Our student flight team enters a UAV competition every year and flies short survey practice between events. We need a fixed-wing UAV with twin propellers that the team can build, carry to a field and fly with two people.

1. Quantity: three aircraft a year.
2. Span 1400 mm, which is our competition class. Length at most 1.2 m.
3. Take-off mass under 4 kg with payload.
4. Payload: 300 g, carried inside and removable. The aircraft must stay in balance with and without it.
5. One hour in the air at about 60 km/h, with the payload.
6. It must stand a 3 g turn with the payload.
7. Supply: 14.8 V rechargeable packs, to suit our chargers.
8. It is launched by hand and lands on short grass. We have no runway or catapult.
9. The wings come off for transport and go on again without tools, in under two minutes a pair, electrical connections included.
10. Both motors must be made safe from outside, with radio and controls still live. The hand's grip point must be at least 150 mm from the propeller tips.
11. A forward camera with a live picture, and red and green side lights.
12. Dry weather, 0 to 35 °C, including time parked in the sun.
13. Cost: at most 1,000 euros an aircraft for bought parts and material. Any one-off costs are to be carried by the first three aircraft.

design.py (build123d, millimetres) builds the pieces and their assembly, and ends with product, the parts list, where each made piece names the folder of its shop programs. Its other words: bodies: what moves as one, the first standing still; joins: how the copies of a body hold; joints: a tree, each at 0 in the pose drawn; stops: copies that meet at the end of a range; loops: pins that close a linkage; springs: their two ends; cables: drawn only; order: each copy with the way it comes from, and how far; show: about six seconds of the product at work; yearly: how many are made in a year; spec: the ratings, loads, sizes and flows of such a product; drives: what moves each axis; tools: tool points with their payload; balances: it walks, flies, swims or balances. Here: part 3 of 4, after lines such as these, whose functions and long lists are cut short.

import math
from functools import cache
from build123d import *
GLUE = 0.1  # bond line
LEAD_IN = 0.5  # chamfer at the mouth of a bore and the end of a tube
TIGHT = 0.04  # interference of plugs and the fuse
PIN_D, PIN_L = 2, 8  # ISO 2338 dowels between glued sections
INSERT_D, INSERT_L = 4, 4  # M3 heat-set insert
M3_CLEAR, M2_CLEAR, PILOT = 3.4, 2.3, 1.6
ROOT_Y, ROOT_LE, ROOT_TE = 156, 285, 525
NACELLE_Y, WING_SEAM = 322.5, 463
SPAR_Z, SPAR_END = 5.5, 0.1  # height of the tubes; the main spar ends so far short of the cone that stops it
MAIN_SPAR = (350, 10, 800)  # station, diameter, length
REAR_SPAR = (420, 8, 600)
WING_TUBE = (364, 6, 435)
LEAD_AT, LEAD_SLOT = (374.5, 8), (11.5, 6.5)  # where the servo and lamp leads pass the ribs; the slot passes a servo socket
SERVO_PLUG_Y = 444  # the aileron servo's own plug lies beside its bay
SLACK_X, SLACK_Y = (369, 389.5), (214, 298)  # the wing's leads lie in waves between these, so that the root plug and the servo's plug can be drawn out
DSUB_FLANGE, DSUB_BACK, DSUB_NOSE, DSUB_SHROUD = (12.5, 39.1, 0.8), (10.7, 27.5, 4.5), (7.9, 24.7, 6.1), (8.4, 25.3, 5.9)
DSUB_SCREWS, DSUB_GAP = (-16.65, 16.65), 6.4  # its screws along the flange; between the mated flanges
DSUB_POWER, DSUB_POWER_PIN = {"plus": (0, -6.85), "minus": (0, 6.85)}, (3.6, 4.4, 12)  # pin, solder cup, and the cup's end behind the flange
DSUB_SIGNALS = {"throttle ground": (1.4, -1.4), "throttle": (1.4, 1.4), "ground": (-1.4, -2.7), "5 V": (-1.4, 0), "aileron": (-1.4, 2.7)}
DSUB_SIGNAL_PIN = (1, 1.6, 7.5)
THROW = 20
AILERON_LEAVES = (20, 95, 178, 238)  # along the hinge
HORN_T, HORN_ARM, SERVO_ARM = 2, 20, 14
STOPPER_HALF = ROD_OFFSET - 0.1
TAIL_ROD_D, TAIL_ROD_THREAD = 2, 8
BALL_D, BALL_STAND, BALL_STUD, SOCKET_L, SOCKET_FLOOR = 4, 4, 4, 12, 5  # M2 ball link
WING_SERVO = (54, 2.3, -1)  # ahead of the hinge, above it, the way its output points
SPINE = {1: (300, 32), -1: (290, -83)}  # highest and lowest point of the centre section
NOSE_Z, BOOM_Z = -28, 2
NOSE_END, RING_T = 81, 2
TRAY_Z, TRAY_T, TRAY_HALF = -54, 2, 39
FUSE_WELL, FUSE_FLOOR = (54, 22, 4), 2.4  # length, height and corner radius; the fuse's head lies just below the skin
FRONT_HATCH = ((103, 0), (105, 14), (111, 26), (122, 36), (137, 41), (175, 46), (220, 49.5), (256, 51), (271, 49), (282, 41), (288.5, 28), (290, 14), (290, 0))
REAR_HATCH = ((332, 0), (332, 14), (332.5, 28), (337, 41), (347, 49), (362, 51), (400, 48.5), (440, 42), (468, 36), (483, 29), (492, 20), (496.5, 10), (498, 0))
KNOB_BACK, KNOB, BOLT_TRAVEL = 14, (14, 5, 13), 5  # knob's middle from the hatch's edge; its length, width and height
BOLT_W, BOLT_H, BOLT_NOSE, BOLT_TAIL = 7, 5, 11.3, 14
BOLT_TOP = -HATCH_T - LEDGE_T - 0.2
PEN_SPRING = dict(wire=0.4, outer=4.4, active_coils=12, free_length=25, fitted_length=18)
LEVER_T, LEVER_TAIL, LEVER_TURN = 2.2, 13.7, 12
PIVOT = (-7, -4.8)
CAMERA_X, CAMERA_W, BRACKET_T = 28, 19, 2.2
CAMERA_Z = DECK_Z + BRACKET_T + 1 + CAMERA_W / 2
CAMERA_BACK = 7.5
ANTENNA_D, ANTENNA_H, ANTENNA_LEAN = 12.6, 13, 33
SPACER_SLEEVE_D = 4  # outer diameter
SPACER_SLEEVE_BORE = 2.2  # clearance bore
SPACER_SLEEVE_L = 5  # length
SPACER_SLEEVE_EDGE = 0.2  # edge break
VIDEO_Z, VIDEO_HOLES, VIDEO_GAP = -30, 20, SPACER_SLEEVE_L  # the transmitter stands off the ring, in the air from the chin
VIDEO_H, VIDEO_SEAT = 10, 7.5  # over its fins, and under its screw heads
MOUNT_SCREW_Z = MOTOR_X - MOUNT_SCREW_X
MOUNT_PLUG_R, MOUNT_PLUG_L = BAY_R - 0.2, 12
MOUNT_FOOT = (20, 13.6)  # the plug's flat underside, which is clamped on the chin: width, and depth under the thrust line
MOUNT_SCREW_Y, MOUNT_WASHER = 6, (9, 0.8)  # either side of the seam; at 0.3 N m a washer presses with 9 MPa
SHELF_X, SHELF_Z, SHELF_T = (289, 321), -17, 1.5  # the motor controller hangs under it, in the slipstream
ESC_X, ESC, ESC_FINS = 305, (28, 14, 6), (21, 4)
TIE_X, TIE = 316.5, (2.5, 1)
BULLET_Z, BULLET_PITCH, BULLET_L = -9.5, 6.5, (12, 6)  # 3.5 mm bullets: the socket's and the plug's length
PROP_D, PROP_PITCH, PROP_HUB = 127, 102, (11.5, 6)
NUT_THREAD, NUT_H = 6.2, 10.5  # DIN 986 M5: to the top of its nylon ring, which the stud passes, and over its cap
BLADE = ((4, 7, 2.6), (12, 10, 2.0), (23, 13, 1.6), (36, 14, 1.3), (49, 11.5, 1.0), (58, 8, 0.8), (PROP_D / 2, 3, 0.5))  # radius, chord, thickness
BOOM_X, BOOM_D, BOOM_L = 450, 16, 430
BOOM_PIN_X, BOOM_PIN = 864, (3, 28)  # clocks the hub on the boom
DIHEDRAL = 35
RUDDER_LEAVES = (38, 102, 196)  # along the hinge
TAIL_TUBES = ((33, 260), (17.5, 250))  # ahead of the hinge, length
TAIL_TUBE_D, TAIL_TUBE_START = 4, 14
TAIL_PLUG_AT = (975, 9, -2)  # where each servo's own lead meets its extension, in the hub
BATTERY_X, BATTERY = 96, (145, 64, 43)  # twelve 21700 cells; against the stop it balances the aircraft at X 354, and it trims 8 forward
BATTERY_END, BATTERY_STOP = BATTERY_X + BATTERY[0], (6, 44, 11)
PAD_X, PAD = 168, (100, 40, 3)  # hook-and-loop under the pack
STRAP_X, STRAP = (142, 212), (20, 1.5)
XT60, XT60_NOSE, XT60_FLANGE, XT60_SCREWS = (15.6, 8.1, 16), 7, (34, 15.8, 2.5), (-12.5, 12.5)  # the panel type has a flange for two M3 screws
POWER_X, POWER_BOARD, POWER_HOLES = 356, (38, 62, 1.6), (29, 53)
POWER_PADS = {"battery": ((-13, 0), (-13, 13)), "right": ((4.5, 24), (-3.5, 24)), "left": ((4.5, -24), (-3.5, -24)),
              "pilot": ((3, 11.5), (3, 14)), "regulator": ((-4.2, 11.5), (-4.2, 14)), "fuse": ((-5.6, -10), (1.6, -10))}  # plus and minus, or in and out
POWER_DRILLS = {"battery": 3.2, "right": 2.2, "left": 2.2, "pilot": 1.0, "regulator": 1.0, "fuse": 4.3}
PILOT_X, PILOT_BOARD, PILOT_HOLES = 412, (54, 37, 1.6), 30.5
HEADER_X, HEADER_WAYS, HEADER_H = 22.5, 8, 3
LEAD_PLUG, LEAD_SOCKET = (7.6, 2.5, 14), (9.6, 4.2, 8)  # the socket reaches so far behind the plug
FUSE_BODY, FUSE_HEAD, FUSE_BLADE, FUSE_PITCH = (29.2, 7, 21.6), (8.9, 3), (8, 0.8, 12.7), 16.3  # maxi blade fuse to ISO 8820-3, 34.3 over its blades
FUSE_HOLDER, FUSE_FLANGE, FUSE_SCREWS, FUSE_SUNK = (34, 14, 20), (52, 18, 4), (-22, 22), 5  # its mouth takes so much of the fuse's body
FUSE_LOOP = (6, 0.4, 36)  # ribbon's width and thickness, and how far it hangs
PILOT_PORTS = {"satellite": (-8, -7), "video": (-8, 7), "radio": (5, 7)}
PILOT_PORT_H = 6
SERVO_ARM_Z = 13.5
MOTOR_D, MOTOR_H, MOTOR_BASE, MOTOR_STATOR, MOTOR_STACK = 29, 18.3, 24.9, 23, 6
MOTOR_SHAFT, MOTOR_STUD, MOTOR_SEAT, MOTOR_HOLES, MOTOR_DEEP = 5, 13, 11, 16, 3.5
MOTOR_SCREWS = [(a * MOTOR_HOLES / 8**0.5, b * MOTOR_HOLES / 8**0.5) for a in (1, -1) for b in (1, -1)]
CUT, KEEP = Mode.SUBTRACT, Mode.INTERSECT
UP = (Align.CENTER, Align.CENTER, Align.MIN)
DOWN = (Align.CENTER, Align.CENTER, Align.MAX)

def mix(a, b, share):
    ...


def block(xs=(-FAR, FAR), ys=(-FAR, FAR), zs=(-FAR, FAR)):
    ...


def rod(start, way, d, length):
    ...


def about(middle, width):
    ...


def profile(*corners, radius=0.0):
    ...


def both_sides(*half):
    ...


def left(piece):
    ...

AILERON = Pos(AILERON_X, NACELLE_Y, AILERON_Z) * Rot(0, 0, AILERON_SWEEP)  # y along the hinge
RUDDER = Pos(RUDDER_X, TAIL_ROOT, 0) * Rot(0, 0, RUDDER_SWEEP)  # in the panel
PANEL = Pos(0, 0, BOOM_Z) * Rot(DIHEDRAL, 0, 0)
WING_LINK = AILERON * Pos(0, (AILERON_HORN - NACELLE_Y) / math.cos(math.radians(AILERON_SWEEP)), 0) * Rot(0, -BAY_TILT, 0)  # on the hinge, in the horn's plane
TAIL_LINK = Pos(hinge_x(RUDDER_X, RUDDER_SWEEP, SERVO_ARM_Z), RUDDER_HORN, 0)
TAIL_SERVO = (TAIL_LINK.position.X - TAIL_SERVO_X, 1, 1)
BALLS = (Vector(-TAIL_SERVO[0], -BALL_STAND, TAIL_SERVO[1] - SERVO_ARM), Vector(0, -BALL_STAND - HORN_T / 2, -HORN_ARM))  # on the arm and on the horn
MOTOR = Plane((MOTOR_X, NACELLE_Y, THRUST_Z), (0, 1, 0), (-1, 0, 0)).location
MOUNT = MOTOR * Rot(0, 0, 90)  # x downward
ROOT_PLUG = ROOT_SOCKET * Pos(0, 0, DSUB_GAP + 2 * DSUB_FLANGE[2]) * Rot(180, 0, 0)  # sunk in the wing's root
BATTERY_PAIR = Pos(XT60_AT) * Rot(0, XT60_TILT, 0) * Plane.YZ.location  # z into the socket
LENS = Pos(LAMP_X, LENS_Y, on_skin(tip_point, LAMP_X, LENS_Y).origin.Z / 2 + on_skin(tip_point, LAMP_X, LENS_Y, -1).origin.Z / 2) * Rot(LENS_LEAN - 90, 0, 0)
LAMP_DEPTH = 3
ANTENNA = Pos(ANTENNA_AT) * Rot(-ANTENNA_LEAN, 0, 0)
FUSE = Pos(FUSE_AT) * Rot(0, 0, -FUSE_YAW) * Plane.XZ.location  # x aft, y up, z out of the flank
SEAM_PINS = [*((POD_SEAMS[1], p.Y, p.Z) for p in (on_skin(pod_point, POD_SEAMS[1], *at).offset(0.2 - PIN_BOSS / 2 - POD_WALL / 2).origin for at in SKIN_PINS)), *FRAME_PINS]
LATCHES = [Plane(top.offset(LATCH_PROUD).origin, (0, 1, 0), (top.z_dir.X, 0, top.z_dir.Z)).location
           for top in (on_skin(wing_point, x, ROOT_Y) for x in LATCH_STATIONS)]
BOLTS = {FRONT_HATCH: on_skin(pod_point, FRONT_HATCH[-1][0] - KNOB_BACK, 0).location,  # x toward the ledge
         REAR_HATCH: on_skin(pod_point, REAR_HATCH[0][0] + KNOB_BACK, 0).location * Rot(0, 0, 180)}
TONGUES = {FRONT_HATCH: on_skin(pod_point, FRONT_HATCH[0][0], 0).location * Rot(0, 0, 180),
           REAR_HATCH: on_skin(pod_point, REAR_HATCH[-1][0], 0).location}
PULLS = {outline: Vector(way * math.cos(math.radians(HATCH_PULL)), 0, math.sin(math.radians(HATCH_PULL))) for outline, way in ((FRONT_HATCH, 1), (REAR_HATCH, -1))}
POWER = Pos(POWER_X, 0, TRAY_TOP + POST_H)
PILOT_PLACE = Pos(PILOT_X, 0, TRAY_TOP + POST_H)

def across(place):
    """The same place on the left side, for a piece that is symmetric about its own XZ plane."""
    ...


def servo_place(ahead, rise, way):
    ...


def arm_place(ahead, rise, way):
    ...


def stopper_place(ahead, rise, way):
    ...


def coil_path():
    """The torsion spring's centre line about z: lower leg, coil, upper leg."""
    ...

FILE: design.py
def make_motor_bell():
    with BuildPart() as bell:
        with BuildSketch(Plane.XY.offset(MOTOR_DEEP + 0.5)):
            Circle(MOTOR_D / 2)
            Circle(MOTOR_STATOR / 2 + 0.25, mode=CUT)
        extrude(amount=MOTOR_H - MOTOR_DEEP - 1.5)
        with BuildSketch(Plane.XY.offset(MOTOR_H - 2.5)):
            Circle(MOTOR_D / 2)
            with PolarLocations((MOTOR_SEAT + MOTOR_STATOR) / 4 + 0.3, 6, 30):
                RectangleRounded((MOTOR_STATOR - MOTOR_SEAT) / 2 - 0.6, MOTOR_STATOR * 0.22, 0.9, mode=CUT)
        extrude(amount=1.5)
        chamfer(bell.edges().group_by(Axis.Z)[-1].sort_by(SortBy.LENGTH)[-1], 0.6)
        add(rod((0, 0, MOTOR_H), (0, 0, -1), MOTOR_SEAT, 2.5))
        add(rod((0, 0, 0.5), (0, 0, 1), MOTOR_STATOR * 0.2, MOTOR_H - 1))
        add(rod((0, 0, MOTOR_H), (0, 0, 1), MOTOR_SHAFT, MOTOR_STUD))
        chamfer(bell.edges().group_by(Axis.Z)[-1], 0.5)
    return bell.part


@cache
def make_propeller_right():
    with BuildPart() as blade:
        for radius, chord, thickness in BLADE:
            angle = min(math.degrees(math.atan(PROP_PITCH / (2 * math.pi * radius))), 34)
            with BuildSketch(Plane.YZ.offset(radius)):
                with BuildLine(Pos(0, PROP_HUB[1] / 2) * Rot(0, 0, angle)):
                    ThreePointArc((-chord / 2, 0), (0, -0.25 * thickness), (chord / 2, 0))
                    ThreePointArc((chord / 2, 0), (0, 0.75 * thickness), (-chord / 2, 0))
                make_face()
        loft()
    with BuildPart() as propeller:
        Cylinder(PROP_HUB[0] / 2, PROP_HUB[1], align=UP)
        with PolarLocations(0, 2):
            add(blade.part)
        Cylinder(MOTOR_SHAFT / 2 + 0.03, PROP_HUB[1], align=UP, mode=CUT)
    return propeller.part


def make_propeller_left():
    return left(make_propeller_right())


def brick(length, width, height, radius):
    """A cased or sleeved unit that stands on z = 0."""
    with BuildPart() as part:
        with BuildSketch():
            RectangleRounded(length, width, radius)
        extrude(amount=height)
        chamfer(part.edges().group_by(Axis.Z)[-1], min(radius / 2, 0.6))
    return part.part


def make_motor_controller():
    length, height = ESC_FINS
    with BuildPart() as part:
        add(brick(*ESC, 1.5))
        with Locations((1 + (length - ESC[0]) / 2, 0, ESC[2])):
            with GridLocations(1, 2.8, 1, 5):
                Box(length, 1, height, align=UP)  # heat sink
    return part.part


def make_controller_tie():
    """Round the motor controller and its shelf."""
    width, thick = TIE
    low = -SHELF_T - 2 * GLUE
    with BuildPart() as tie:
        with BuildSketch(Plane.YZ):
            with Locations((0, (low + ESC[2]) / 2)):
                RectangleRounded(ESC[1] + 2 * thick, ESC[2] - low + 2 * thick, thick)
                Rectangle(ESC[1], ESC[2] - low, mode=CUT)
        extrude(amount=width / 2, both=True)
        with Locations((0, 0, ESC[2])):
            Box(4.7, 5, 3.6, align=UP)
    return tie.part


def make_phase_socket():
    with BuildPart() as socket:
        Cylinder(2.5, BULLET_L[0], align=DOWN)
        Cylinder((3.5 - TIGHT) / 2, 7.5, align=DOWN, mode=CUT)
    return socket.part


def make_phase_plug():
    with BuildPart() as plug:
        Cylinder(2.1, BULLET_L[1], align=UP)
        Cylinder(3.5 / 2, 7, align=DOWN)
        chamfer(plug.edges().sort_by(Axis.Z)[0], LEAD_IN)
    return plug.part


def make_regulator():
    return brick(15, 36, 7, 1.5)


def make_receiver():
    with BuildPart() as part:
        add(brick(20, 12, 3.5, 1))
        add(block((-9, -4), (-2, 2), (0, 7)))  # ceramic aerial
    return part.part


def make_satellite_receiver():
    with BuildPart() as part:
        add(brick(22, 22, 4, 1.5))
        add(brick(18, 18, 8, 2.5))  # patch aerial
    return part.part


def make_battery():
    with BuildPart() as pack:
        with BuildSketch(Plane.YZ):
            with Locations((0, BATTERY[2] / 2)):
                RectangleRounded(*BATTERY[1:], 10.5)
        extrude(amount=BATTERY[0])
        chamfer(pack.edges().group_by(Axis.X)[0] + pack.edges().group_by(Axis.X)[-1], 1.5)
    return pack.part


def strap_loop(height, radius):
    """Closed round the tray's floor and what lies on it."""
    width = BATTERY[1]
    with BuildPart() as strap:
        with BuildSketch(Plane.YZ):
            for grow, mode in ((STRAP[1], Mode.ADD), (0, CUT)):
                with BuildSketch(Plane.XY, mode=Mode.PRIVATE) as ring:
                    with Locations((0, height / 2)):
                        Rectangle(width + 2 * grow, height + 2 * grow)
                    fillet(ring.vertices().group_by(Axis.Y)[-1], radius + grow)
                    fillet(ring.vertices().group_by(Axis.Y)[0], 0.2 + grow)
                add(ring.sketch, mode=mode)
        extrude(amount=STRAP[0] / 2, both=True)
    return strap.part


def make_strap():
    return strap_loop(TRAY_T + PAD[2] + BATTERY[2], 10.5)


def make_payload_strap():
    return strap_loop(TRAY_T, 0.2)


def make_battery_pad():
    return brick(*PAD, 1)


def connector(width, height, length, nose, shroud):
    """A keyed housing behind z = 0: a shroud's mouth takes the other half's nose."""
    with BuildPart() as part:
        Box(width, height, length, align=DOWN)
        with BuildSketch():
            w, h = width / 2 - 1, height / 2 - 0.9 + (0 if shroud else TIGHT / 2)
            add(profile((-w, -h), (w - h / 2, -h), (w, -h / 2), (w, h / 2), (w - h / 2, h), (-w, h)))
        extrude(amount=-nose if shroud else nose, mode=CUT if shroud else Mode.ADD)
        if not shroud:
            chamfer(part.edges().group_by(Axis.Z)[-1], 0.3)
    return part.part


def xt60_male():
    return connector(*XT60, XT60_NOSE, True)


def xt60_female():
    """Its contacts are sleeved, so it goes on the live side."""
    return connector(*XT60[:2], XT60[2] / 2, XT60_NOSE, False)

def make_fuse_socket():
    with BuildPart() as socket:
        add(xt60_female())
        with Locations((0, 0, -XT60[2] / 2)):
            with GridLocations(math.dist(*POWER_PADS["fuse"]), 1, 2, 1):
                Cylinder(POWER_DRILLS["fuse"] / 2 - GLUE, 3, align=DOWN)  # solder pins
    return socket.part


def make_battery_socket():
    length, width, thick = XT60_FLANGE
    with BuildPart() as socket:
        add(xt60_male())
        with BuildSketch():
            SlotOverall(length, width)
            Rectangle(*XT60[:2], mode=CUT)
            with Locations(*[(x, 0) for x in XT60_SCREWS]):
                Circle(1.6, mode=CUT)
        extrude(amount=-thick)
    return socket.part


def d_outline(height, width, grow=0.0):
    """A D-sub's shell, whose ends lean by 10 degrees."""
    x, y = height / 2 + grow, width / 2 + grow
    lean = 2 * x * math.tan(math.radians(10))
    return profile((-x, -y), (x, lean - y), (x, y - lean), (-x, y), radius=2.5 + grow)


def d_sub(male):
    with BuildPart() as part:
        with BuildSketch():
            RectangleRounded(*DSUB_FLANGE[:2], 1)
            with Locations(*[(0, y) for y in DSUB_SCREWS]):
                Circle(M2_CLEAR / 2, mode=CUT)
        extrude(amount=DSUB_FLANGE[2])
        with BuildSketch():
            add(d_outline(*DSUB_BACK[:2]))
        extrude(amount=-DSUB_BACK[2])
        with BuildSketch(Plane.XY.offset(DSUB_FLANGE[2])):
            if male:
                add(d_outline(*DSUB_SHROUD[:2], 0.5))
                add(d_outline(*DSUB_SHROUD[:2]), mode=CUT)
            else:
                add(d_outline(*DSUB_NOSE[:2]))
        extrude(amount=(DSUB_SHROUD if male else DSUB_NOSE)[2])
        if not male:
            chamfer(part.edges().group_by(Axis.Z)[-1], 0.8)
        for places, (pin, cup, back) in ((DSUB_POWER, DSUB_POWER_PIN), (DSUB_SIGNALS, DSUB_SIGNAL_PIN)):
            add([rod(at, (0, 0, -1), cup, back) for at in places.values()])
            with Locations(*[(*at, DSUB_FLANGE[2]) for at in places.values()]):
                if male:
                    Cylinder(pin / 2, DSUB_SHROUD[2] - 1, align=UP)
                else:
                    Cylinder((pin + TIGHT) / 2, DSUB_NOSE[2], align=UP, mode=CUT)
    return part.part


def make_root_socket():
    """Its contacts are sleeved, so it goes on the live side."""
    return d_sub(False)


def make_root_plug():
    return d_sub(True)


def make_lead_socket():
    width, height, back = LEAD_SOCKET
    with BuildPart() as socket:
        add(block(about(0, width), about(0, height), (-back, 9)))
        Box(LEAD_PLUG[0], LEAD_PLUG[1] - TIGHT, LEAD_PLUG[2], align=UP, mode=CUT)
    return socket.part


def make_lead_plug():
    with BuildPart() as plug:
        Box(*LEAD_PLUG, align=UP)
        with GridLocations(2.54, 1, 3, 1):
            Box(0.64 - TIGHT, 0.64 - TIGHT, 6, align=UP, mode=CUT)
    return plug.part


def make_fuse_holder():
    """Its mouth lies at z = 0, and its flange behind the panel."""
    with BuildPart() as holder:
        Box(*FUSE_HOLDER, align=DOWN)
        with BuildSketch(Plane.XY.offset(-FUSE_FLOOR)):
            RectangleRounded(*FUSE_FLANGE[:2], 4)
            with Locations(*[(x, 0) for x in FUSE_SCREWS]):
                Circle(1.5, mode=CUT)
        extrude(amount=-FUSE_FLANGE[2])
        Box(FUSE_BODY[0] + 0.6, FUSE_HEAD[0] + 0.6, FUSE_SUNK + FUSE_LOOP[1], align=DOWN, mode=CUT)
        with GridLocations(FUSE_PITCH, 1, 2, 1):
            Box(FUSE_BLADE[0] + 0.4, FUSE_BLADE[1] - TIGHT, FUSE_SUNK + FUSE_BLADE[2] + 0.5, align=DOWN, mode=CUT)
    return holder.part


def make_fuse():
    with BuildPart() as fuse:
        Box(*FUSE_BODY, align=UP)
        with Locations((0, 0, FUSE_BODY[2])):
            Box(FUSE_BODY[0], *FUSE_HEAD, align=DOWN)
        with GridLocations(FUSE_PITCH, 1, 2, 1):
            Box(*FUSE_BLADE, align=DOWN)
        chamfer(fuse.edges().filter_by(Axis.Y).group_by(Axis.Z)[0], 1)
    return fuse.part


def make_fuse_loop():
    """It passes between the blades, is sewn shut over the fuse's head, and hangs out of the well along -y"""
    (width, thick, drop), body, head, top = FUSE_LOOP, FUSE_BODY[1] / 2, FUSE_HEAD[0] / 2, FUSE_BODY[2]
    round_fuse = profile(*both_sides((body, 0), (head, top - FUSE_HEAD[1]), (head, top)))
    round_finger = profile((head - 2, top + thick), (0, top + 4), (-12, top + 6), (4 - drop, top + 6), (-drop, top + 3), (4 - drop, top + thick))
    with BuildPart() as loop:
        with BuildSketch(Plane.YZ):
            offset(round_fuse, thick)
            offset(round_finger, thick, mode=Mode.ADD)
            add([round_fuse, round_finger], mode=CUT)
        extrude(amount=width / 2, both=True)
    return loop.part


def make_flight_controller():
    length, width, thickness = PILOT_BOARD
    with BuildPart() as board:
        with BuildSketch():
            RectangleRounded(length, width, 3)
            with GridLocations(PILOT_HOLES, PILOT_HOLES, 2, 2):
                Circle(1.6, mode=CUT)
        extrude(amount=thickness)
        with Locations((6, -6, thickness)):
            Box(10, 10, 1.6, align=UP)
        with Locations((-5, 3.8 - width / 2, thickness)):
            Box(9, 7.5, 3.2, align=UP)  # USB-C, facing the free side of the bay
        with Locations(*[(x, y, thickness) for x, y in PILOT_PORTS.values()]):
            Box(8.5, 4.2, PILOT_PORT_H - thickness, align=UP)
        with Locations((HEADER_X, 0, thickness)):
            Box(LEAD_PLUG[0], HEADER_WAYS * 2.54, HEADER_H, align=UP)
            with GridLocations(2.54, 2.54, 3, HEADER_WAYS):
                Box(0.64, 0.64, HEADER_H + 6, align=UP)
    return board.part


def make_video_transmitter():
    with BuildPart() as unit:
        add(brick(29, 29, VIDEO_H, 3))
        with Locations((0, 0, VIDEO_H)):
            with GridLocations(3.4, 1, 7, 1):
                Box(1.6, 29, 2, align=DOWN, mode=CUT)  # cooling fins
        with Locations((0, 0, VIDEO_H)):
            with GridLocations(VIDEO_HOLES, VIDEO_HOLES, 2, 2):
                CounterBoreHole(1.1, 2.3, VIDEO_H - VIDEO_SEAT)
        with Locations((0, 0, VIDEO_SEAT)):
            Box(7, 3, VIDEO_H - VIDEO_SEAT + 2, align=UP)  # the camera's socket
            with GridLocations(1, VIDEO_HOLES, 1, 2):
                Cylinder(1.8, VIDEO_H - VIDEO_SEAT + 2, align=UP)  # MMCX sockets for the antennas
    return unit.part


def make_spacer_sleeve_sleeve():
    with BuildPart() as sleeve:
        Cylinder(SPACER_SLEEVE_D / 2, SPACER_SLEEVE_L, align=(Align.CENTER, Align.CENTER, Align.MIN))
        chamfer(sleeve.edges().filter_by(GeomType.CIRCLE), SPACER_SLEEVE_EDGE)
        Cylinder(SPACER_SLEEVE_BORE / 2, SPACER_SLEEVE_L, align=(Align.CENTER, Align.CENTER, Align.MIN), mode=Mode.SUBTRACT)
    return sleeve.part


def make_camera():
    """It looks along z."""
    with BuildPart() as camera:
        with BuildSketch():
            RectangleRounded(CAMERA_W, CAMERA_W, 1.5)
        extrude(amount=CAMERA_BACK, both=True)
        Cylinder(6, 13, align=UP)
        add(rod((0, 0, 13), (0, 0, 1), 14, 6))
        with Locations((0, 0, 19)):
            Cone(3.5, 5.8, 1.2, align=DOWN, mode=CUT)
        add([rod((0, way * CAMERA_W / 2, 0), (0, -way, 0), 2, 4) for way in (1, -1)], mode=CUT)
    return camera.part


def make_video_antenna():
    with BuildPart() as antenna:
        Cylinder(ANTENNA_D / 2, ANTENNA_H, align=UP)
        fillet(antenna.edges().sort_by(Axis.Z)[-1], 3)
        Cylinder(3.2, 7, align=DOWN)
    return antenna.part


def make_power_board():
    with BuildPart() as board:
        with BuildSketch():
            Rectangle(*POWER_BOARD[:2])
            with GridLocations(*POWER_HOLES, 2, 2):
                Circle(1.6, mode=CUT)
            for name, pads in POWER_PADS.items():
                with Locations(*pads):
                    Circle(POWER_DRILLS[name] / 2, mode=CUT)
        extrude(amount=POWER_BOARD[2])
    return board.part


# ======== The aircraft on its belly, nose toward +y
AIRFRAME = Pos(0, 0, -SPINE[-1][1]) * Rot(0, 0, -90)
HERE = Location()
SIDES = {1: "right", 2: "left"}


def axis_at(point, way, x_dir=None):
    return Plane(point, x_dir, way).location if x_dir else Plane(point, z_dir=way).location


def once(*places):
    return [AIRFRAME * place for place in places]


def pairs(*places):
    """Each place on the right, then on the left: odd copies are right, even ones left."""
    return [AIRFRAME * side for place in places for side in (place, across(place))]


FORE, AFT, OUT, IN, ABOVE, BELOW = (-1, 0, 0), (1, 0, 0), (0, 1, 0), (0, -1, 0), (0, 0, 1), (0, 0, -1)
PANELS = (PANEL, Pos(0, 0, BOOM_Z) * Rot(180 - DIHEDRAL, 0, 0))
ON_BOOM = Pos(0, 0, BOOM_Z)
LINKS = {"aileron": (WING_LINK, WING_SERVO), "ruddervator": (PANEL * TAIL_LINK, TAIL_SERVO)}
SERVOS = [link * servo_place(*servo) for link, servo in LINKS.values()]
ARMS = [link * arm_place(*servo) for link, servo in LINKS.values()]
STOPPER = WING_LINK * stopper_place(*WING_SERVO)
STUDS = [PANEL * TAIL_LINK * axis_at(ball, OUT, AFT) for ball in BALLS]
SOCKETS = [PANEL * TAIL_LINK * axis_at(a, (b - a).cross(Vector(OUT)).cross(b - a), b - a) for a, b in (BALLS, BALLS[::-1])]
TAIL_ROD = PANEL * TAIL_LINK * axis_at((BALLS[0] + BALLS[1]) / 2, BALLS[1] - BALLS[0])
LEAVES = [AILERON * Pos(0, y, 0) for y in AILERON_LEAVES] + [PANEL * RUDDER * Pos(0, y, 0) for y in RUDDER_LEAVES]
MOUNT_SCREWS = [MOUNT * axis_at((MOUNT_FOOT[1], way * MOUNT_SCREW_Y, MOUNT_SCREW_Z), (1, 0, 0)) for way in (1, -1)]  # on their inserts, as is the peg
PEG = MOUNT * axis_at((0.2 - MOUNT_PLUG_R, 0, MOUNT_SCREW_Z), (-1, 0, 0))
COILS = [latch * axis_at((PIVOT[0], 0, PIVOT[1]), IN, AFT) for latch in pairs(*LATCHES)]
PEN_SPRINGS = [bolt * axis_at((-BOLT_TAIL, 0, BOLT_TOP - BOLT_H / 2), FORE) for bolt in BOLTS.values()]
CAMERA = axis_at((CAMERA_X, 0, CAMERA_Z), FORE, ABOVE)
VIDEO = axis_at((NOSE_END - VIDEO_GAP, 0, VIDEO_Z), FORE, ABOVE)
VIDEO_SCREWS = [(a * VIDEO_HOLES / 2, b * VIDEO_HOLES / 2) for a in (1, -1) for b in (1, -1)]
HEADER = [PILOT_PLACE * Pos(HEADER_X, 2.54 * (i - (HEADER_WAYS - 1) / 2), PILOT_BOARD[2] + HEADER_H) for i in range(HEADER_WAYS)]
TURNED = Rot(180, 0, 0)  # the other half of a connector
SOCKET_SCREWS = [BATTERY_PAIR * axis_at((y, 0, 0), BELOW) for y in XT60_SCREWS]
FUSE_PAIR = POWER * Pos(*(sum(values) / 2 for values in zip(*POWER_PADS["fuse"])), POWER_BOARD[2] + XT60[2] / 2)
TAIL_PAIR = axis_at(TAIL_PLUG_AT, FORE, ABOVE)
SERVO_PAIR = axis_at((LEAD_AT[0], SERVO_PLUG_Y, LEAD_AT[1] - 1.5), OUT, AFT)
CONTROLLER = axis_at((ESC_X, NACELLE_Y, SHELF_Z - GLUE), BELOW, AFT)
BULLETS = [axis_at((ESC_X, NACELLE_Y + BULLET_PITCH * (k - 1), BULLET_Z), AFT) for k in range(3)]
LAMP = LENS * Pos(0, 0, -LAMP_DEPTH)


def spot(point, n=1, place=HERE):
    """A point of the airframe's right side, or its twin on the left, as the aircraft stands."""
    p = (place * Pos(point)).position
    return [round(v, 3) for v in (AIRFRAME * Pos(p.X, p.Y if n == 1 else -p.Y, p.Z)).position]


def way(vector, n=1, place=HERE):
    return [round(b - a, 5) / 100 for a, b in zip(spot((0, 0, 0), n, place), spot(Vector(vector).normalized() * 100, n, place))]


def twin(name, n, *which):
    """The copies of a piece that pairs() placed on side n."""
    return [f"{name}-{2 * k + n}" for k in which or (0,)]


def every(name, count):
    return [f"{name}-{k + 1}" for k in range(count)]


def put(copies, vector, travel, n=1, place=HERE):
    return {"put": [copies] if isinstance(copies, str) else copies, "from": way(vector, n, place), "travel": travel}


def carry(copy, *moves, n=1, place=HERE):
    return {"put": [copy], "path": [[round(v * Vector(move).length, 3) for v in way(move, n, place)] for move in moves]}


def group(name, first, *steps):
    return {"group": name, "steps": [{"put": [first]}, *steps]}


def cable(d, colour, body, n, *points):
    """points: (point, direction), or (point, direction, place)."""
    return {"d": d, "finish": f"{colour} rubber", "through": [[body, spot(p[0], n, *p[2:]), way(p[1], n, *p[2:])] for p in points]}


def flat_lead(d, colours, body, n, *points):
    """Cores side by side along the way that points give."""
    cores = []
    for k, colour in enumerate(colours):
        core = cable(d, colour, body, n, *points)
        for stop in core["through"]:
            going = Vector(stop[2])
            spread = Vector(way(AFT) if abs(going.Z) > 0.9 else ABOVE)
            stop[1] = [round(v, 3) for v in Vector(stop[1]) + (spread - going * spread.dot(going)).normalized() * d * (k - (len(colours) - 1) / 2)]
        cores.append(core)
    return cores


def servo_lead(body, n, *points, d=1):
    return flat_lead(d, ("brown", "red", "orange"), body, n, *points)


def on_cups(cores, end, n, place, *names):
    """Fans the first or last end of a lead out onto a root connector's signal cups. The plug faces the socket, so its pinout is the socket's mirror image."""
    for core, name in zip(cores, names):
        x, y = DSUB_SIGNALS[name]
        core["through"][end][1] = spot((x, -y if place is ROOT_PLUG else y, -DSUB_SIGNAL_PIN[2]), n, place)
    return cores


GREY, NAVY = "#808080 plastic", "#2c2a44 plastic"
ASA = {"material": "ASA", "finish": GREY}  # keeps its shape when parked in the sun
PETG = {"material": "PETG", "finish": GREY}
DARK_PETG = {"material": "PETG", "finish": NAVY}
MIRRORED = ("Pod front", "Pod shoulder", "Pod middle", "Pod rear", "Pod tail", "Wing inner", "Wing middle", "Wing outer", "Wingtip", "Aileron inner", "Aileron outer")
made = {
    **{f"{name} {side}": ASA for name in MIRRORED for side in SIDES.values()},
    **dict.fromkeys(("Nose", "Front hatch fore", "Front hatch aft", "Rear hatch fore", "Rear hatch aft", "Hub front", "Hub rear", "Hub cone",
                     "Tail inner", "Tail outer", "Tail tip", "Ruddervator inner", "Ruddervator outer"), ASA),
    **dict.fromkeys(("Front former", "Rear former", "Battery tray", "Board tray", "Boom socket", "Bolt guide", "Servo cover right", "Servo cover left", "Servo cradle", "Tail horn"), PETG),
    "Motor mount": ASA,  # bears the heat of the motor's base
    **dict.fromkeys(("Root rib", "Latch base", "Latch keeper", "Boom collar", "Camera bracket"), DARK_PETG),
    **dict.fromkeys(("Latch lever", "Hatch bolt", "Nose ring"), {"material": "PETG", "finish": "#5e5e63 plastic"}),
    **dict.fromkeys(("Lens right", "Lens left"), {"material": "resin", "finish": "clear"}),
    **dict.fromkeys(("Latch spring", "Pen spring"), {"material": "spring steel", "finish": "steel"}),
    **dict.fromkeys(("Power board", "Green lamp board", "Red lamp board"), {"material": "FR4", "finish": "green plastic"}),
    "Aileron horn": {"material": "PETG", "finish": "white plastic"},
    "Pushrod": {"material": "stainless steel 304", "finish": "stainless steel"},
    "Tail rod": {"material": "stainless steel 304", "finish": "stainless steel"},
}


def unit(name, material, finish, grams, **more):
    return {"bought": name, "material": material, "finish": finish, "grams": grams, **more}


def thread(d, pitch, start, end, male=False):
    return {"male": male, "d": d, "pitch": pitch, "from": list(start), "to": list(end)}


def carbon_tube(d, bore, length, finish="black plastic"):
    return unit(f"carbon fibre tube {d} x {bore} x {length}", "carbon fibre", finish, round(math.pi / 4 * (d * d - bore * bore) * length * 0.00155, 1))


SERVO_NAME = "hobby servo micro 13 g, metal gears, 0.18 N m"
MOTOR_NAME = "brushless outrunner motor 2306, 2450 KV, shaft 5"  # 29,000 rpm and 9 N with these propellers
bought = {
    "Boom": carbon_tube(BOOM_D, BOOM_D - 2, BOOM_L, "#68686a plastic"),  # its supplier cuts it and drills both cross holes in one set-up
    **{name: carbon_tube(d, d - 2, length) for name, (_, d, length) in (("Main spar", MAIN_SPAR), ("Rear spar", REAR_SPAR), ("Wing tube", WING_TUBE))},
    **{name: carbon_tube(TAIL_TUBE_D, 2.5, length) for name, (_, length) in zip(("Front tail tube", "Rear tail tube"), TAIL_TUBES)},
    **dict.fromkeys(("Fixed leaf", "Moving leaf"), unit("polyester leaf hinge 25 x 20 x 0.3, fleece on a 0.1 film", "PET", "white plastic", 0.1)),
    "Link ball": unit("ball link M2, ball 4", "steel", "nickel", 0.5, threads=[thread(2, 0.4, (0, 0, BALL_STAND), (0, 0, BALL_STAND + BALL_STUD), True)]),
    "Link socket": unit("ball link M2, ball 4", "PA6", "black plastic", 0.2, threads=[thread(TAIL_ROD_D, 0.4, (SOCKET_L, 0, 0), (SOCKET_FLOOR, 0, 0))]),
    "Servo case": unit(SERVO_NAME, "pa6, glass-filled", "#1c1b24 plastic", 12.7),
    "Servo output": unit(SERVO_NAME, "brass", "brass", 0.7),
    "Servo arm": unit("single arm 14 mm for a 21-tooth spline, with its screw", "pom", "black plastic", 0.4),
    "Rod connector": unit("adjustable pushrod connector 1.3 mm, pin M2", "brass", "nickel", 0.8,
                          threads=[thread(3, 0.5, (0, 0, -STOPPER_HALF), (0, 0, 0)), thread(2, 0.4, (0, 0, STOPPER_HALF + 1.7), (0, 0, STOPPER_HALF + 4), True)]),
    "Motor base": unit(MOTOR_NAME, "aluminium 7075", "black anodised", 4.6, threads=[thread(3, 0.5, (x, y, 0), (x, y, MOTOR_DEEP)) for x, y in MOTOR_SCREWS]),
    "Motor windings": unit(MOTOR_NAME, "copper on silicon steel", "copper", 13.9),
    "Motor bell": unit(MOTOR_NAME, "aluminium and steel", "black anodised", 14.5, threads=[thread(MOTOR_SHAFT, 0.8, (0, 0, MOTOR_H), (0, 0, MOTOR_H + MOTOR_STUD), True)]),
    "Propeller right": unit("propeller 5 x 4, two blades, hub 6 thick, anticlockwise", "PA6-GF30", "#1c1b28 plastic", 3.2),
    "Propeller left": unit("propeller 5 x 4, two blades, hub 6 thick, clockwise", "PA6-GF30", "#1c1b28 plastic", 3.2),
    "Motor controller": unit("brushless motor controller 35 A with heat sink and adjustable current limit, 3 to 6 cells", "FR4 and aluminium", "black plastic", 12),
    "Controller tie": unit("cable tie 2.5 x 100, nylon, 80 N", "pa66", "black plastic", 0.3, flexible=True),
    "Phase socket": unit("bullet connector 3.5 mm, female, sleeved, 40 A", "brass", "black plastic", 0.6),
    "Phase plug": unit("bullet connector 3.5 mm, male, sleeved, 40 A", "brass", "black plastic", 0.5),
    "Battery": unit("lithium-ion battery pack 4S3P 21700, 14.8 V 12.6 Ah, with thermistor and a protection board that acts on charging only", "cells in shrink sleeve", "blue plastic", 860),
    **dict.fromkeys(("Strap", "Payload strap"), unit("hook-and-loop battery strap 20 x 250", "fabric", "black fabric", 5, flexible=True)),
    "Battery pad": unit("self-adhesive hook-and-loop pad 100 x 40, both halves", "fabric", "black fabric", 3),
    "Battery socket": unit("XT60 panel connector XT60E-M, male, 60 A", "PA6 and brass", "yellow plastic", 5),
    "Fuse plug": unit("XT60 connector, male, 60 A", "PA6 and brass", "yellow plastic", 3.5),
    "Battery plug": unit("XT60 connector, female, 60 A", "PA6 and brass", "yellow plastic", 3.5),
    "Fuse socket": unit("XT60 board connector, female, upright, 60 A", "PA6 and brass", "yellow plastic", 3.5),
    "Root socket": unit("D-sub socket 7W2 on floating bushes, 2 x 40 A and 5 x 5 A, solder cups", "PBT, brass and tinned steel", "nickel", 9),
    "Root plug": unit("D-sub plug 7W2 on floating bushes, 2 x 40 A and 5 x 5 A, solder cups", "PBT, brass and tinned steel", "nickel", 8),
    "Lead plug": unit("servo plug 3 ways, 2.54 mm, 3 A", "PA6 and brass", "black plastic", 0.4),
    "Lead socket": unit("servo extension socket 3 ways, 2.54 mm, 3 A", "PA6 and brass", "black plastic", 0.6),
    "Fuse holder": unit("panel holder for a maxi blade fuse, 80 A, with leads", "PA6 and brass", "black plastic", 14,
                        threads=[thread(3, 0.5, (x, 0, -FUSE_FLOOR), (x, 0, -FUSE_FLOOR - FUSE_FLANGE[2])) for x in FUSE_SCREWS]),
    "Fuse": unit("maxi blade fuse 70 A 32 V", "PA6 and zinc", "#b08a50 plastic", 6),
    "Fuse loop": unit("polyester ribbon 6 x 0.4 x 160", "fabric", "red fabric", 0.3, flexible=True),
    "Flight controller": unit("flight controller F405 for wings, 30.5 mm holes, with gyro, accelerometer and barometer, 7 to 26 V 1 W", "FR4", "black plastic", 18),
    "Regulator": unit("switching regulator 5 V 5 A, 7 to 26 V in, with two output leads", "FR4 in shrink sleeve", "black plastic", 9),
    "Receiver": unit("radio receiver 2.4 GHz, 5 V", "FR4 in shrink sleeve", "black plastic", 2),
    "Satellite receiver": unit("GNSS receiver with compass 22 x 22, 5 V", "FR4 and ceramic", "#b89a78 plastic", 8),
    "Video transmitter": unit("video transmitter 5.8 GHz, 20 mm holes, 9 V 4 W", "aluminium", "black anodised", 16),  # held at its lowest power until the aircraft is armed
    "Video spacer": unit("round spacer M2 x 5, bore 2.2, outside 4, nylon", "pa6", "white plastic", 0.05),
    "Camera": unit("flight camera 19 x 19, 5 V", "ABS", "#16162a plastic", 7, threads=[thread(2, 0.4, (0, s * CAMERA_W / 2, 0), (0, s * (CAMERA_W / 2 - 4), 0)) for s in (1, -1)]),
    "Video antenna": unit("stub antenna 5.8 GHz", "ABS", "#5a5a5c plastic", 3),
    **dict.fromkeys(("Nose insert", "Deck insert", "Mount insert", "Board insert", "Socket insert"), {"bought": "INSERT M3x4"}),
    **dict.fromkeys(("Seam pin", "Keel pin", "Wing pin", "Surface pin"), {"bought": f"ISO2338 {PIN_D}x{PIN_L}"}),
    **dict.fromkeys(("Nose screw", "Bracket screw", "Socket screw", "Holder screw"), {"bought": "ISO7380 M3x6"}),
    "Motor screw": unit("flanged button head screw M3 x 6, ISO 7380-2", "steel", "blackened steel", 0.6, threads=[thread(3, 0.5, (0, 0, 0), (0, 0, -6), True)]),
    "Boom pin": {"bought": f"ISO2338 {BOOM_PIN[0]}x{BOOM_PIN[1]}"},
    "Mount screw": unit("button head screw M3 x 8 with captive washer 9 x 0.8, ISO 10644", "steel", "blackened steel", 0.9, threads=[thread(3, 0.5, (0, 0, 0), (0, 0, MOUNT_WASHER[1] - 8), True)]),
    "Mount peg": unit("low-head shoulder screw M3, shoulder 4 x 2", "stainless steel", "stainless steel", 0.7, threads=[thread(3, 0.5, (0, 0, 0), (0, 0, -INSERT_L), True)]),
    "Board screw": {"bought": "ISO7380 M3x5"},
    **dict.fromkeys(("Boom nut", "Clamp nut"), {"bought": "ISO10511 M3"}),
    "Latch pin": {"bought": "ISO2338 2x18"},
    **dict.fromkeys(("Servo screw", "Cover screw", "Cradle screw", "Root screw"), {"bought": "TAPPING 2x8"}),
    "Camera screw": {"bought": "ISO7045 M2x5"},
    "Video screw": {"bought": "ISO7045 M2x16"},
    "Video insert": {"bought": "INSERT M2x3"},
    "Boom bolt": {"bought": "ISO4762 M3x25"},
    "Clamp screw": {"bought": "ISO4762 M3x16"},
    "Set screw": {"bought": "ISO4026 M3x3"},
    "Link nut": {"bought": "ISO4032 M2"},
    "Propeller nut": unit("self-locking cap nut M5 with nylon insert, DIN 986", "steel", "blackened steel", 1.5, threads=[thread(MOTOR_SHAFT, 0.8, (0, 0, 0), (0, 0, NUT_THREAD))]),
}

bodies, joins, joints, stops, loops, springs, drives, cables = {"pod": []}, [], [], [], [], [], [], []
halves, wings, panels, fittings, stub_ends, closing = [], [], [], [], [], []


def join(kind, first, *others):
    joins.extend([first, other, kind] for other in others)


def control(kind, n, parent, surface, horn, hinges):
    """A hinged surface with its servo. Returns the steps that build the surface aside."""
    k, name, hand = list(LINKS).index(kind), f"{SIDES[n]} {kind}", 1 if n == 1 else -1
    link, hinge, frame = LINKS[kind][0], (AILERON, PANEL * RUDDER)[k], (HERE, PANEL)[k]
    case, output, arm, pin = (twin(piece, n, k)[0] for piece in ("Servo case", "Servo output", "Servo arm", "Surface pin"))
    leaves = twin("Moving leaf", n, *hinges)
    bodies.update({name: [*surface, horn, pin, *leaves], f"{name} servo": [output, arm]})
    join("glue", surface[0], surface[1], pin, *leaves[:2])
    join("glue", surface[1], pin, *leaves[2:])
    join("glue", surface[1 - k], horn)
    join("press", output, arm)  # splined, and held on by the arm's own screw
    joints.extend([
        {"name": name, "type": "hinge", "on": parent, "moves": name, "at": spot((0, 0, 0), n, hinge), "axis": way((0, hand, 0), n, hinge), "range": [-THROW, THROW]},
        {"name": f"{name} servo", "type": "hinge", "on": parent, "moves": f"{name} servo", "at": spot((0, 0, SERVO_ARM_Z), n, SERVOS[k]), "axis": way((0, hand, 0), n, link)}])
    ratio = HORN_ARM / SERVO_ARM
    drives.append({"joint": name, "by": [case, output], "rated": round(0.06 * ratio, 3), "peak": round(0.18 * ratio, 3), "speed": round(600 / ratio), "brake": False})
    return group(name, surface[0], put(pin, OUT, 6, n, frame), put(surface[1], OUT, 10, n, frame), put(horn, BELOW, 12, n, link),
                 put(leaves + twin("Fixed leaf", n, *hinges), FORE, 15, n, hinge))


def wire_link(n):
    """The aileron's pushrod: a Z-bend in the horn, an adjustable connector on the servo's arm."""
    name, axis = f"{SIDES[n]} aileron", way((0, 1 if n == 1 else -1, 0), n, WING_LINK)
    pushrod, stopper, set_screw, link_nut = bodies[f"{name} rod"] = [f"{piece}-{n}" for piece in ("Pushrod", "Rod connector", "Set screw", "Link nut")]
    join("glue", stopper, link_nut)  # thread locker, since the connector must turn in the arm
    joints.append({"name": f"{name} rod", "type": "hinge", "on": f"{name} servo", "moves": f"{name} rod", "at": spot((0, 0, 0), n, STOPPER), "axis": axis})
    loops.append({"between": [f"{name} rod", name], "at": spot((0, 0, -HORN_ARM), n, WING_LINK), "axis": axis})
    return [put(stopper, BELOW, 8, n, STOPPER), put(link_nut, ABOVE, 4, n, STOPPER), {"put": [pushrod], "in_place": "threaded"}, put(set_screw, BELOW, 4, n, STOPPER)]


def ball_link(n):
    """The ruddervator's hinge is swept against its servo, so this rod has a ball at each end."""
    name, axis = f"{SIDES[n]} ruddervator", way((0, 1 if n == 1 else -1, 0), n, PANEL)
    balls, sockets, nuts = twin("Link ball", n, 0, 1), twin("Link socket", n, 0, 1), twin("Link nut", n, 1, 2)
    bodies[f"{name} rod"] = [f"Tail rod-{n}", *sockets]
    bodies[f"{name} servo"] += [balls[0], nuts[0]]
    bodies[name] += [balls[1], nuts[1]]
    for ball, link_nut in zip(balls, nuts):
        join("glue", ball, link_nut)  # thread locker
    joints.append({"name": f"{name} rod", "type": "ball", "on": f"{name} servo", "moves": f"{name} rod", "at": spot((0, 0, 0), n, STUDS[0]), "axis": axis, "range": [-15, 15]})
    loops.append({"between": [f"{name} rod", name], "type": "ball", "at": spot((0, 0, 0), n, STUDS[1]), "axis": axis})
    return [group(f"{name} rod", f"Tail rod-{n}", *[put([socket, ball], FORE, 8, n, place) for socket, ball, place in zip(sockets, balls, SOCKETS)]),
            carry(f"@{name} rod", (0, -BALL_STUD - 1, 0), (0, 0, -20), n=n, place=PANEL), put(nuts, OUT, 3, n, PANEL)]


for n, side in SIDES.items():
    one = lambda name: twin(name, n)[0]
    own = lambda name: f"{name} {side}-1"
    wing, hand = f"{side} wing", 1 if n == 1 else -1

    # the pod's half
    sections = [own(name) for name in MIRRORED[:5]]
    for a, b in zip(sections, sections[1:]):
        join("glue", a, b)
    for k in range(len(SEAM_PINS)):
        join("glue", twin("Seam pin", n, k)[0], *sections[k // 2:k // 2 + 2])
    for pin, k in zip(every("Keel pin", 3), (0, 2, 4)):
        join("glue", pin, sections[k])
    join("glue", "Front former-1", *sections[:2])
    join("glue", "Rear former-1", *sections[2:4])
    join("glue", "Battery tray-1", *sections[:2])
    join("glue", "Board tray-1", sections[2])
    join("glue", "Boom socket-1", sections[3])
    join("glue", "Boom collar-1", sections[4])
    join("glue", "Nose ring-1", sections[0])
    join("glue", one("Root rib"), *sections[1:])
    join("glue", one("Latch base"), *sections[1:3])
    join("glue", twin("Latch base", n, 1)[0], sections[3])
    join("glue", "Nose-1", one("Video antenna"))
    halves.append(group(f"{side} half", sections[2], put(twin("Seam pin", n, 2, 3), FORE, 6), put(sections[1], FORE, 20), put(twin("Seam pin", n, 0, 1), FORE, 6), put(sections[0], FORE, 20),
                        put(twin("Seam pin", n, 4, 5), AFT, 6), put(sections[3], AFT, 20), put(twin("Seam pin", n, 6, 7), AFT, 6), put(sections[4], AFT, 20)))
    fittings.append(put(one("Root rib"), OUT, 20, n))

    # each root connector is soldered to its leads 30 mm outside its window, then pushed home and screwed down
    stub_ends += [put(one("Root socket"), OUT, 20, n), put(twin("Root screw", n, 0, 1), OUT, 12, n)]

    # the wing
    inner, middle, outer, tip = (own(name) for name in MIRRORED[5:9])
    rib, lamp, cover = twin("Root rib", n, 1)[0], ("Green lamp board-1", "Red lamp board-1")[n - 1], own("Servo cover")
    aileron, leaves, keepers = [own("Aileron inner"), own("Aileron outer")], twin("Fixed leaf", n, *range(4)), twin("Latch keeper", n, 0, 1)
    motor = [one("Motor base"), one("Motor windings"), one("Motor bell")]
    (servo_plug, tail_plug), (servo_socket, tail_socket) = twin("Lead plug", n, HEADER_WAYS // 2, HEADER_WAYS // 2 + 1), twin("Lead socket", n, 0, 1)
    counts = {"Motor screw": 4, "Mount screw": 2, "Mount insert": 3, "Cover screw": 3, "Servo screw": 2, "Wing pin": 4, "Phase socket": 3, "Phase plug": 3}
    screws = {name: twin(name, n, *range(count)) for name, count in counts.items()}
    bodies[wing] = [inner, middle, outer, tip, rib, lamp, cover, own("Lens"), *leaves, *keepers, *motor[:2], *sum(screws.values(), []),
                    *map(one, ("Wing tube", "Motor mount", "Mount peg", "Motor controller", "Controller tie", "Servo case", "Root plug")), *twin("Root screw", n, 2, 3), servo_socket, servo_plug]
    bodies[f"{side} propeller"] = [motor[2], own("Propeller"), one("Propeller nut")]
    join("glue", inner, middle, rib, one("Wing tube"), screws["Wing pin"][0], *keepers)
    join("glue", one("Motor controller"), inner, middle)  # foam tape
    join("tie", one("Motor controller"), one("Controller tie"))
    join("glue", middle, outer, one("Wing tube"), *screws["Wing pin"][:2], *leaves[:2])
    join("glue", outer, tip, one("Wing tube"), *screws["Wing pin"][1:], *leaves[2:])
    join("glue", tip, lamp, own("Lens"), *screws["Wing pin"][2:])
    for socket, plug in ((servo_socket, servo_plug), (tail_socket, tail_plug), *zip(screws["Phase socket"], screws["Phase plug"])):
        join("press", socket, plug)
    join("glue", motor[0], *screws["Motor screw"])  # thread locker
    join("press", one("Motor mount"), *screws["Mount insert"])  # knurled inserts, melted in
    for brass, steel in zip(screws["Mount insert"], (*screws["Mount screw"], one("Mount peg"))):
        join("glue", brass, steel)  # thread locker
    latches = [f"{side} {end} latch" for end in ("front", "rear")]
    joints += [{"name": wing, "type": "slide", "on": "pod", "moves": wing, "at": spot((MAIN_SPAR[0], ROOT_Y, SPAR_Z), n), "axis": way(OUT, n), "range": [0, MAIN_SPAR[2] / 2 - ROOT_Y + 5],
                "comes_out": True, "after": dict.fromkeys(latches, LEVER_TURN), "holds_by": [one("Latch lever"), one("Latch keeper")]},
               {"name": f"{side} propeller", "type": "hinge", "on": wing, "moves": f"{side} propeller", "at": spot((0, 0, MOTOR_H), n, MOTOR), "axis": way(FORE)}]
    drives.append({"joint": f"{side} propeller", "by": [motor[0], motor[2]], "rated": 0.09, "peak": 0.105, "speed": 29000 * 6, "brake": False})
    wings += [
        control("aileron", n, wing, aileron, one("Aileron horn"), range(4)),
        group(f"{side} servo", cover, put([one("Servo case"), one("Servo output")], ABOVE, 40, n, SERVOS[0]), put(screws["Servo screw"], ABOVE, 9, n, SERVOS[0]),
              put(one("Servo arm"), ABOVE, 10, n, SERVOS[0])),
        group(f"{side} motor", one("Motor mount"), *[put(insert, ABOVE, 5, n, place) for insert, place in zip(screws["Mount insert"], (*MOUNT_SCREWS, PEG))],
              put(motor, FORE, 10), put(screws["Motor screw"], AFT, 20)),
        group(f"{side} servo plug", servo_socket, put(servo_plug, OUT, 10, n)),
        *[group(f"{side} phase {k}", socket, put(plug, AFT, 8)) for k, (socket, plug) in enumerate(zip(screws["Phase socket"], screws["Phase plug"]), 1)],
        group(wing, inner, put(one("Wing tube"), OUT, 170, n), put(screws["Wing pin"][0], OUT, 6, n), put(middle, OUT, 280, n), put(screws["Wing pin"][1], OUT, 6, n), put(outer, OUT, 140, n),
              put(screws["Wing pin"][2:], OUT, 6, n), put(tip, OUT, 10, n), put(lamp, ABOVE, 10, n, LENS), put(own("Lens"), ABOVE, 20, n, LENS),
              put(rib, IN, 10, n), *[put(keeper, ABOVE, 12, n, place) for keeper, place in zip(keepers, LATCHES)],
              put(f"@{side} aileron", AFT, 70), carry(f"@{side} servo plug", (0, 36, 0), (12, 0, 0), (0, 0, -25), n=n),
              put(f"@{side} servo", BELOW, 20, n, WING_LINK), put(screws["Cover screw"], BELOW, 8, n, WING_LINK), *wire_link(n),
              put(one("Motor controller"), BELOW, 12), {"put": [one("Controller tie")], "in_place": "tied"}, *[put(f"@{side} phase {k}", FORE, 55) for k in (1, 2, 3)],
              put(f"@{side} motor", FORE, 16), put(screws["Mount screw"], BELOW, 10), put(one("Mount peg"), ABOVE, 8),
              put(one("Root plug"), IN, 25, n), put(twin("Root screw", n, 2, 3), IN, 16, n)),
        put(f"@{wing}", OUT, MAIN_SPAR[2] / 2 - ROOT_Y + 5, n)]
    closing += [put(own("Propeller"), FORE, 15), put(one("Propeller nut"), FORE, 8)]

    # its latches: each base is glued in before the wing first slides on, and the lever then rides over its keeper; listed after the wing
    for k, (name, latch) in enumerate(zip(latches, LATCHES)):
        base, lever, pin, coil = (twin(piece, n, k)[0] for piece in ("Latch base", "Latch lever", "Latch pin", "Latch spring"))
        bodies[name] = [lever]
        join("glue", base, pin)
        joints.append({"name": name, "type": "hinge", "on": "pod", "moves": name, "at": spot((PIVOT[0], 0, PIVOT[1]), n, latch), "axis": way((0, -hand, 0), n, latch), "range": [0, LEVER_TURN]})
        stops += [{"joint": name, "at": end, "between": [lever, base]} for end in (0, LEVER_TURN)]
        place = COILS[2 * k + n - 1]
        legs = sorted(([round(v, 3) for v in (place * Pos(tip_)).position] for tip_ in (coil_path()[0] @ 0, coil_path()[2] @ 1)), key=lambda p: p[2])
        springs.append({"copy": coil, "from": ["pod", legs[0]], "to": [name, legs[1]]})
        wings += [group(name, base, put(coil, ABOVE, 10, n, latch), put(lever, ABOVE, 10, n, latch), put(pin, OUT, 20, n, latch)), put(f"@{name}", ABOVE, 12, n, latch)]

    # the tail panel
    parts = [one(name) for name in ("Tail inner", "Tail outer", "Tail tip")]
    tubes, rudder, leaves = [one("Front tail tube"), one("Rear tail tube")], [one("Ruddervator inner"), one("Ruddervator outer")], twin("Fixed leaf", n, 4, 5, 6)
    join("glue", parts[0], "Hub front-1", "Hub rear-1", parts[1], *tubes, *leaves[:2])
    join("glue", parts[1], parts[2], *tubes, leaves[2])
    join("glue", "Hub rear-1", *tubes)
    case, output, arm = (twin(name, n, 1)[0] for name in ("Servo case", "Servo output", "Servo arm"))
    panels += [put(tubes, OUT, 25, n, PANEL * RUDDER), put(parts[0], OUT, 245, n, PANEL * RUDDER), put(parts[1], OUT, 120, n, PANEL * RUDDER), put(parts[2], OUT, 10, n, PANEL * RUDDER),
               group(f"{side} tail servo", one("Servo cradle"), put([case, output], OUT, 20, n, PANEL), put(twin("Servo screw", n, 2, 3), OUT, 9, n, PANEL), put(arm, OUT, 6, n, PANEL)),
               put(f"@{side} tail servo", BELOW, 25, n, PANEL), put(twin("Cradle screw", n, 0, 1), BELOW, 10, n, PANEL),
               control("ruddervator", n, "pod", rudder, one("Tail horn"), range(4, 7)), put(f"@{side} ruddervator", AFT, 90), *ball_link(n),
               group(f"{side} tail plug", tail_socket, put(tail_plug, FORE, 10)), put(f"@{side} tail plug", AFT, 45)]

for name in MIRRORED[:5]:
    join("glue", f"{name} right-1", f"{name} left-1")
join("glue", "Front former-1", "Battery tray-1")

join("glue", "Board tray-1", "Rear former-1")
join("glue", "Board tray-1", "Regulator-1", "Receiver-1")  # foam tape
join("glue", "Pod rear right-1", "Satellite receiver-1")  # foam tape
join("glue", "Battery tray-1", "Battery pad-1")
join("solder", "Power board-1", "Fuse socket-1")
join("tie", "Fuse-1", "Fuse loop-1")
join("glue", "Hub front-1", "Boom-1", "Boom pin-1", "Hub rear-1")
join("glue", "Hub rear-1", "Hub cone-1")
join("clamp", "Boom collar-1", "Boom-1")
join("press", "Nose ring-1", *every("Nose insert", 4), *every("Video insert", 4))  # these and the next are knurled inserts, melted in
join("press", "Nose-1", *every("Deck insert", 2))
join("press", "Pod shoulder right-1", *every("Socket insert", 2))
join("press", "Board tray-1", *every("Board insert", 8))
join("press", "Fuse holder-1", "Fuse-1")  # the fuse and the plugs are held by their sprung contacts
join("press", "Battery socket-1", "Battery plug-1")
join("press", "Fuse socket-1", "Fuse plug-1")
join("press", "Flight controller-1", *every("Lead plug", HEADER_WAYS))
join("tie", "Battery-1", *every("Strap", 2))
join("tie", "Battery tray-1", "Payload strap-1")
join("glue", "Boom socket-1", "Boom nut-1")

for n, (end, outline, ledge) in enumerate((("Front", FRONT_HATCH, "Pod shoulder right-1"), ("Rear", REAR_HATCH, "Pod middle right-1")), 1):
    name, bolt, guide, spring = f"{end.lower()} hatch", f"Hatch bolt-{n}", f"Bolt guide-{n}", f"Pen spring-{n}"
    lengths, place = [f"{end} hatch fore-1", f"{end} hatch aft-1"], BOLTS[outline]
    bolted = lengths[2 - n]
    bodies.update({name: [*lengths, guide, spring], f"{name} bolt": [bolt]})
    join("glue", *lengths)
    join("glue", bolted, guide)
    joints += [{"name": name, "type": "slide", "on": "pod", "moves": name, "at": spot((0, 0, 0), 1, TONGUES[outline]), "axis": way(PULLS[outline]), "range": [0, 120],
                "comes_out": True, "after": {f"{name} bolt": BOLT_TRAVEL}, "holds_by": [bolt, ledge]},
               {"name": f"{name} bolt", "type": "slide", "on": name, "moves": f"{name} bolt", "at": spot((0, 0, BOLT_TOP - BOLT_H / 2), 1, place), "axis": way(FORE, 1, place), "range": [0, BOLT_TRAVEL]}]
    stops += [{"joint": f"{name} bolt", "at": at, "between": [bolt, bolted]} for at in (0, BOLT_TRAVEL)]
    springs.append({"copy": spring, "from": [f"{name} bolt", spot((0, 0, 0), 1, PEN_SPRINGS[n - 1])], "to": [name, spot((0, 0, PEN_SPRING["fitted_length"]), 1, PEN_SPRINGS[n - 1])]})
    closing += [group(name, lengths[0], put(lengths[1], AFT, 10), put(bolt, BELOW, 20, 1, place), put(spring, BELOW, 8, 1, place), put(guide, BELOW, 10, 1, place)),
                {**put(f"@{name}", PULLS[outline], 40), "aside": {bolt: [BOLT_TRAVEL * v for v in way(FORE, 1, place)]}}]

order = [
    *halves,
    {"put": ["@right half"]},
    put(every("Socket insert", 2), BELOW, 6, 1, BATTERY_PAIR),
    group("front floor", "Front former-1", put("Battery tray-1", ABOVE, 70), put("Battery pad-1", ABOVE, 10)),
    group("rear floor", "Rear former-1", put("Board tray-1", ABOVE, 30), put(every("Board insert", 8), ABOVE, 6)),
    group("boom socket", "Boom socket-1", put("Boom nut-1", BELOW, 6)),
    put("@front floor", IN, 90), put("@rear floor", IN, 90), put("@boom socket", IN, 30), put(every("Keel pin", 3), IN, 8),
    put("@left half", IN, 90),
    put("Boom collar-1", AFT, 15),
    carry("Fuse holder-1", (0, 0, -30), (0, 70, 0), place=FUSE), put(every("Holder screw", 2), ABOVE, 35, 1, FUSE),
    group("nose ring", "Nose ring-1", put(every("Nose insert", 4), FORE, 6), put(every("Video insert", 4), FORE, 5)),
    put("@nose ring", FORE, 10), put(every("Video spacer", 4), FORE, 6), put("Video transmitter-1", FORE, 10), put(every("Video screw", 4), FORE, 20),
    *fittings,
    # both extensions are drawn through the boom before it is pinned; the servos are plugged to them behind the hub's open end, and the cone closes it last
    group("tail", "Hub front-1", put("Hub rear-1", AFT, 10), put("Boom-1", FORE, 95), put("Boom pin-1", BELOW, 30), *panels, put("Hub cone-1", AFT, 10)),
    put("@tail", AFT, 230),
    put("Boom bolt-1", ABOVE, 45), put("Clamp screw-1", OUT, 20), put("Clamp nut-1", IN, 8),
    carry("Satellite receiver-1", (0, 0, 1), (-62, 0, 0), (0, -20, 0), (0, 0, 40)), carry("Regulator-1", (0, 0, 20), (50, 0, 0), (0, 0, 80)), put("Receiver-1", ABOVE, 90),
    group("power board", "Power board-1", put("Fuse socket-1", ABOVE, 6)),  # its pigtails are soldered on before it goes in
    carry("@power board", (0, 0, 15), (20, 0, 0), (0, 0, 80)), put("Flight controller-1", ABOVE, 90), put(every("Board screw", 8), ABOVE, 85),
    # the battery's socket follows the board on its pigtail, and is passed forward under the bulkhead's arch
    carry("Battery socket-1", (-10, 0, -17.3), (0, 0, -8), (100, 0, 0), (0, 0, 75)), put(every("Socket screw", 2), BELOW, 10, 1, BATTERY_PAIR),
    *stub_ends, carry("Fuse plug-1", (0, 0, 12), (15, 0, 0), (0, 0, 65)),
    *[put(plug, ABOVE, 70) for plug in every("Lead plug", HEADER_WAYS)],
    group("nose", "Nose-1", put(every("Deck insert", 2), ABOVE, 6), put("Camera bracket-1", ABOVE, 20), put(every("Bracket screw", 2), ABOVE, 20), put("Camera-1", FORE, 25),
          *[put(f"Camera screw-{n}", OUT, 7, n) for n in SIDES], *[put(f"Video antenna-{n}", ABOVE, 12, n, ANTENNA) for n in SIDES]),
    put("@nose", FORE, 25), put(every("Nose screw", 4), FORE, 60),
    put(["Main spar-1", "Rear spar-1"], OUT, 560),
    *wings,
    carry("Battery-1", (0, 0, BATTERY_STOP[2] - PAD[2] + 1), (131 - BATTERY_X, 0, 0), (0, 0, 80)), {"put": [*every("Strap", 2), "Payload strap-1"], "in_place": "threaded"},
    put("Battery plug-1", BELOW, 55, 1, BATTERY_PAIR),
    *closing,
    group("fuse", "Fuse-1", {"put": ["Fuse loop-1"], "in_place": "tied"}), put("@fuse", ABOVE, 45, 1, FUSE),  # last of all, since it arms the motors
]

# Supply rails; each plus lead lies beside its return, and the compass is over 120 mm from the nearest motor lead
#   14.8 V, 58 A peak: battery -> XT60, whose socket is screwed to the pod in the front hatch's opening -> power board, in 12 AWG
#     motors, 50 A at full thrust: power board -> XT60 -> 70 A fuse in the left flank, ahead of the wing -> power board. Pulling it stops both motors; radio, autopilot and servos go on.
#       each: 16 AWG pair -> the root connector's two 40 A contacts, female on the live side -> 35 A controller under the nacelle -> three bullets; limited to 28 A, 25 A at full thrust
#     flight controller, 0.5 A, and regulator, 1.5 A: taken ahead of that fuse, each by a 3 A fuse on the board, a JST XH plug and a 22 AWG pair
#   5 V, 5 A: regulator -> two 22 AWG leads with 3 A plugs -> the flight controller's servo header -> four servos (0.8 A each when stalled) and two lamp boards (35 mA each)
#   5 V and 9 V, 1 A each, from the flight controller: radio and satellite receivers; video transmitter, which feeds the camera
# Signals, all from the flight controller: throttle and its ground, and the aileron's signal with 5 V and ground for servo and lamp, by the root connector's five small contacts;
# the aileron servo by its own plug beside its bay; each ruddervator servo by its own 250 mm lead, plugged in the hub to a 600 mm extension through the boom.
# Servos have their own potentiometers; the motors are sensorless and have no brakes.
# The camera's and antennas' leads are long enough to plug in with the nose held 60 mm off.
WIRES = ("red", "black")


def pad(name, k, going=ABOVE, height=0):
    return (*POWER_PADS[name][k], POWER_BOARD[2] + height), going, POWER


def port(name):
    return (*PILOT_PORTS[name], PILOT_PORT_H), BELOW, PILOT_PLACE


def plug_top(offset, going=ABOVE):
    return (0, 0, LEAD_PLUG[2]), going, HEADER[HEADER_WAYS // 2 + offset]


def on_axis(pair, z, x=0, y=0, going=ABOVE):
    """Where a lead meets the back of a connector."""
    return (x, y, z), going, pair


def waves(crests, z):
    """A lead's slack, laid to and fro across the cell behind the wing tube."""
    return [((SLACK_X[k % 2], mix(*SLACK_Y, k / (crests - 1)), z), OUT) for k in range(crests)]


XT60_PITCH, MALE_BACK, FEMALE_BACK = math.dist(*POWER_PADS["fuse"]), XT60[2], -XT60[2] / 2
VIDEO_PORTS = NOSE_END - VIDEO_GAP - VIDEO_H - 2
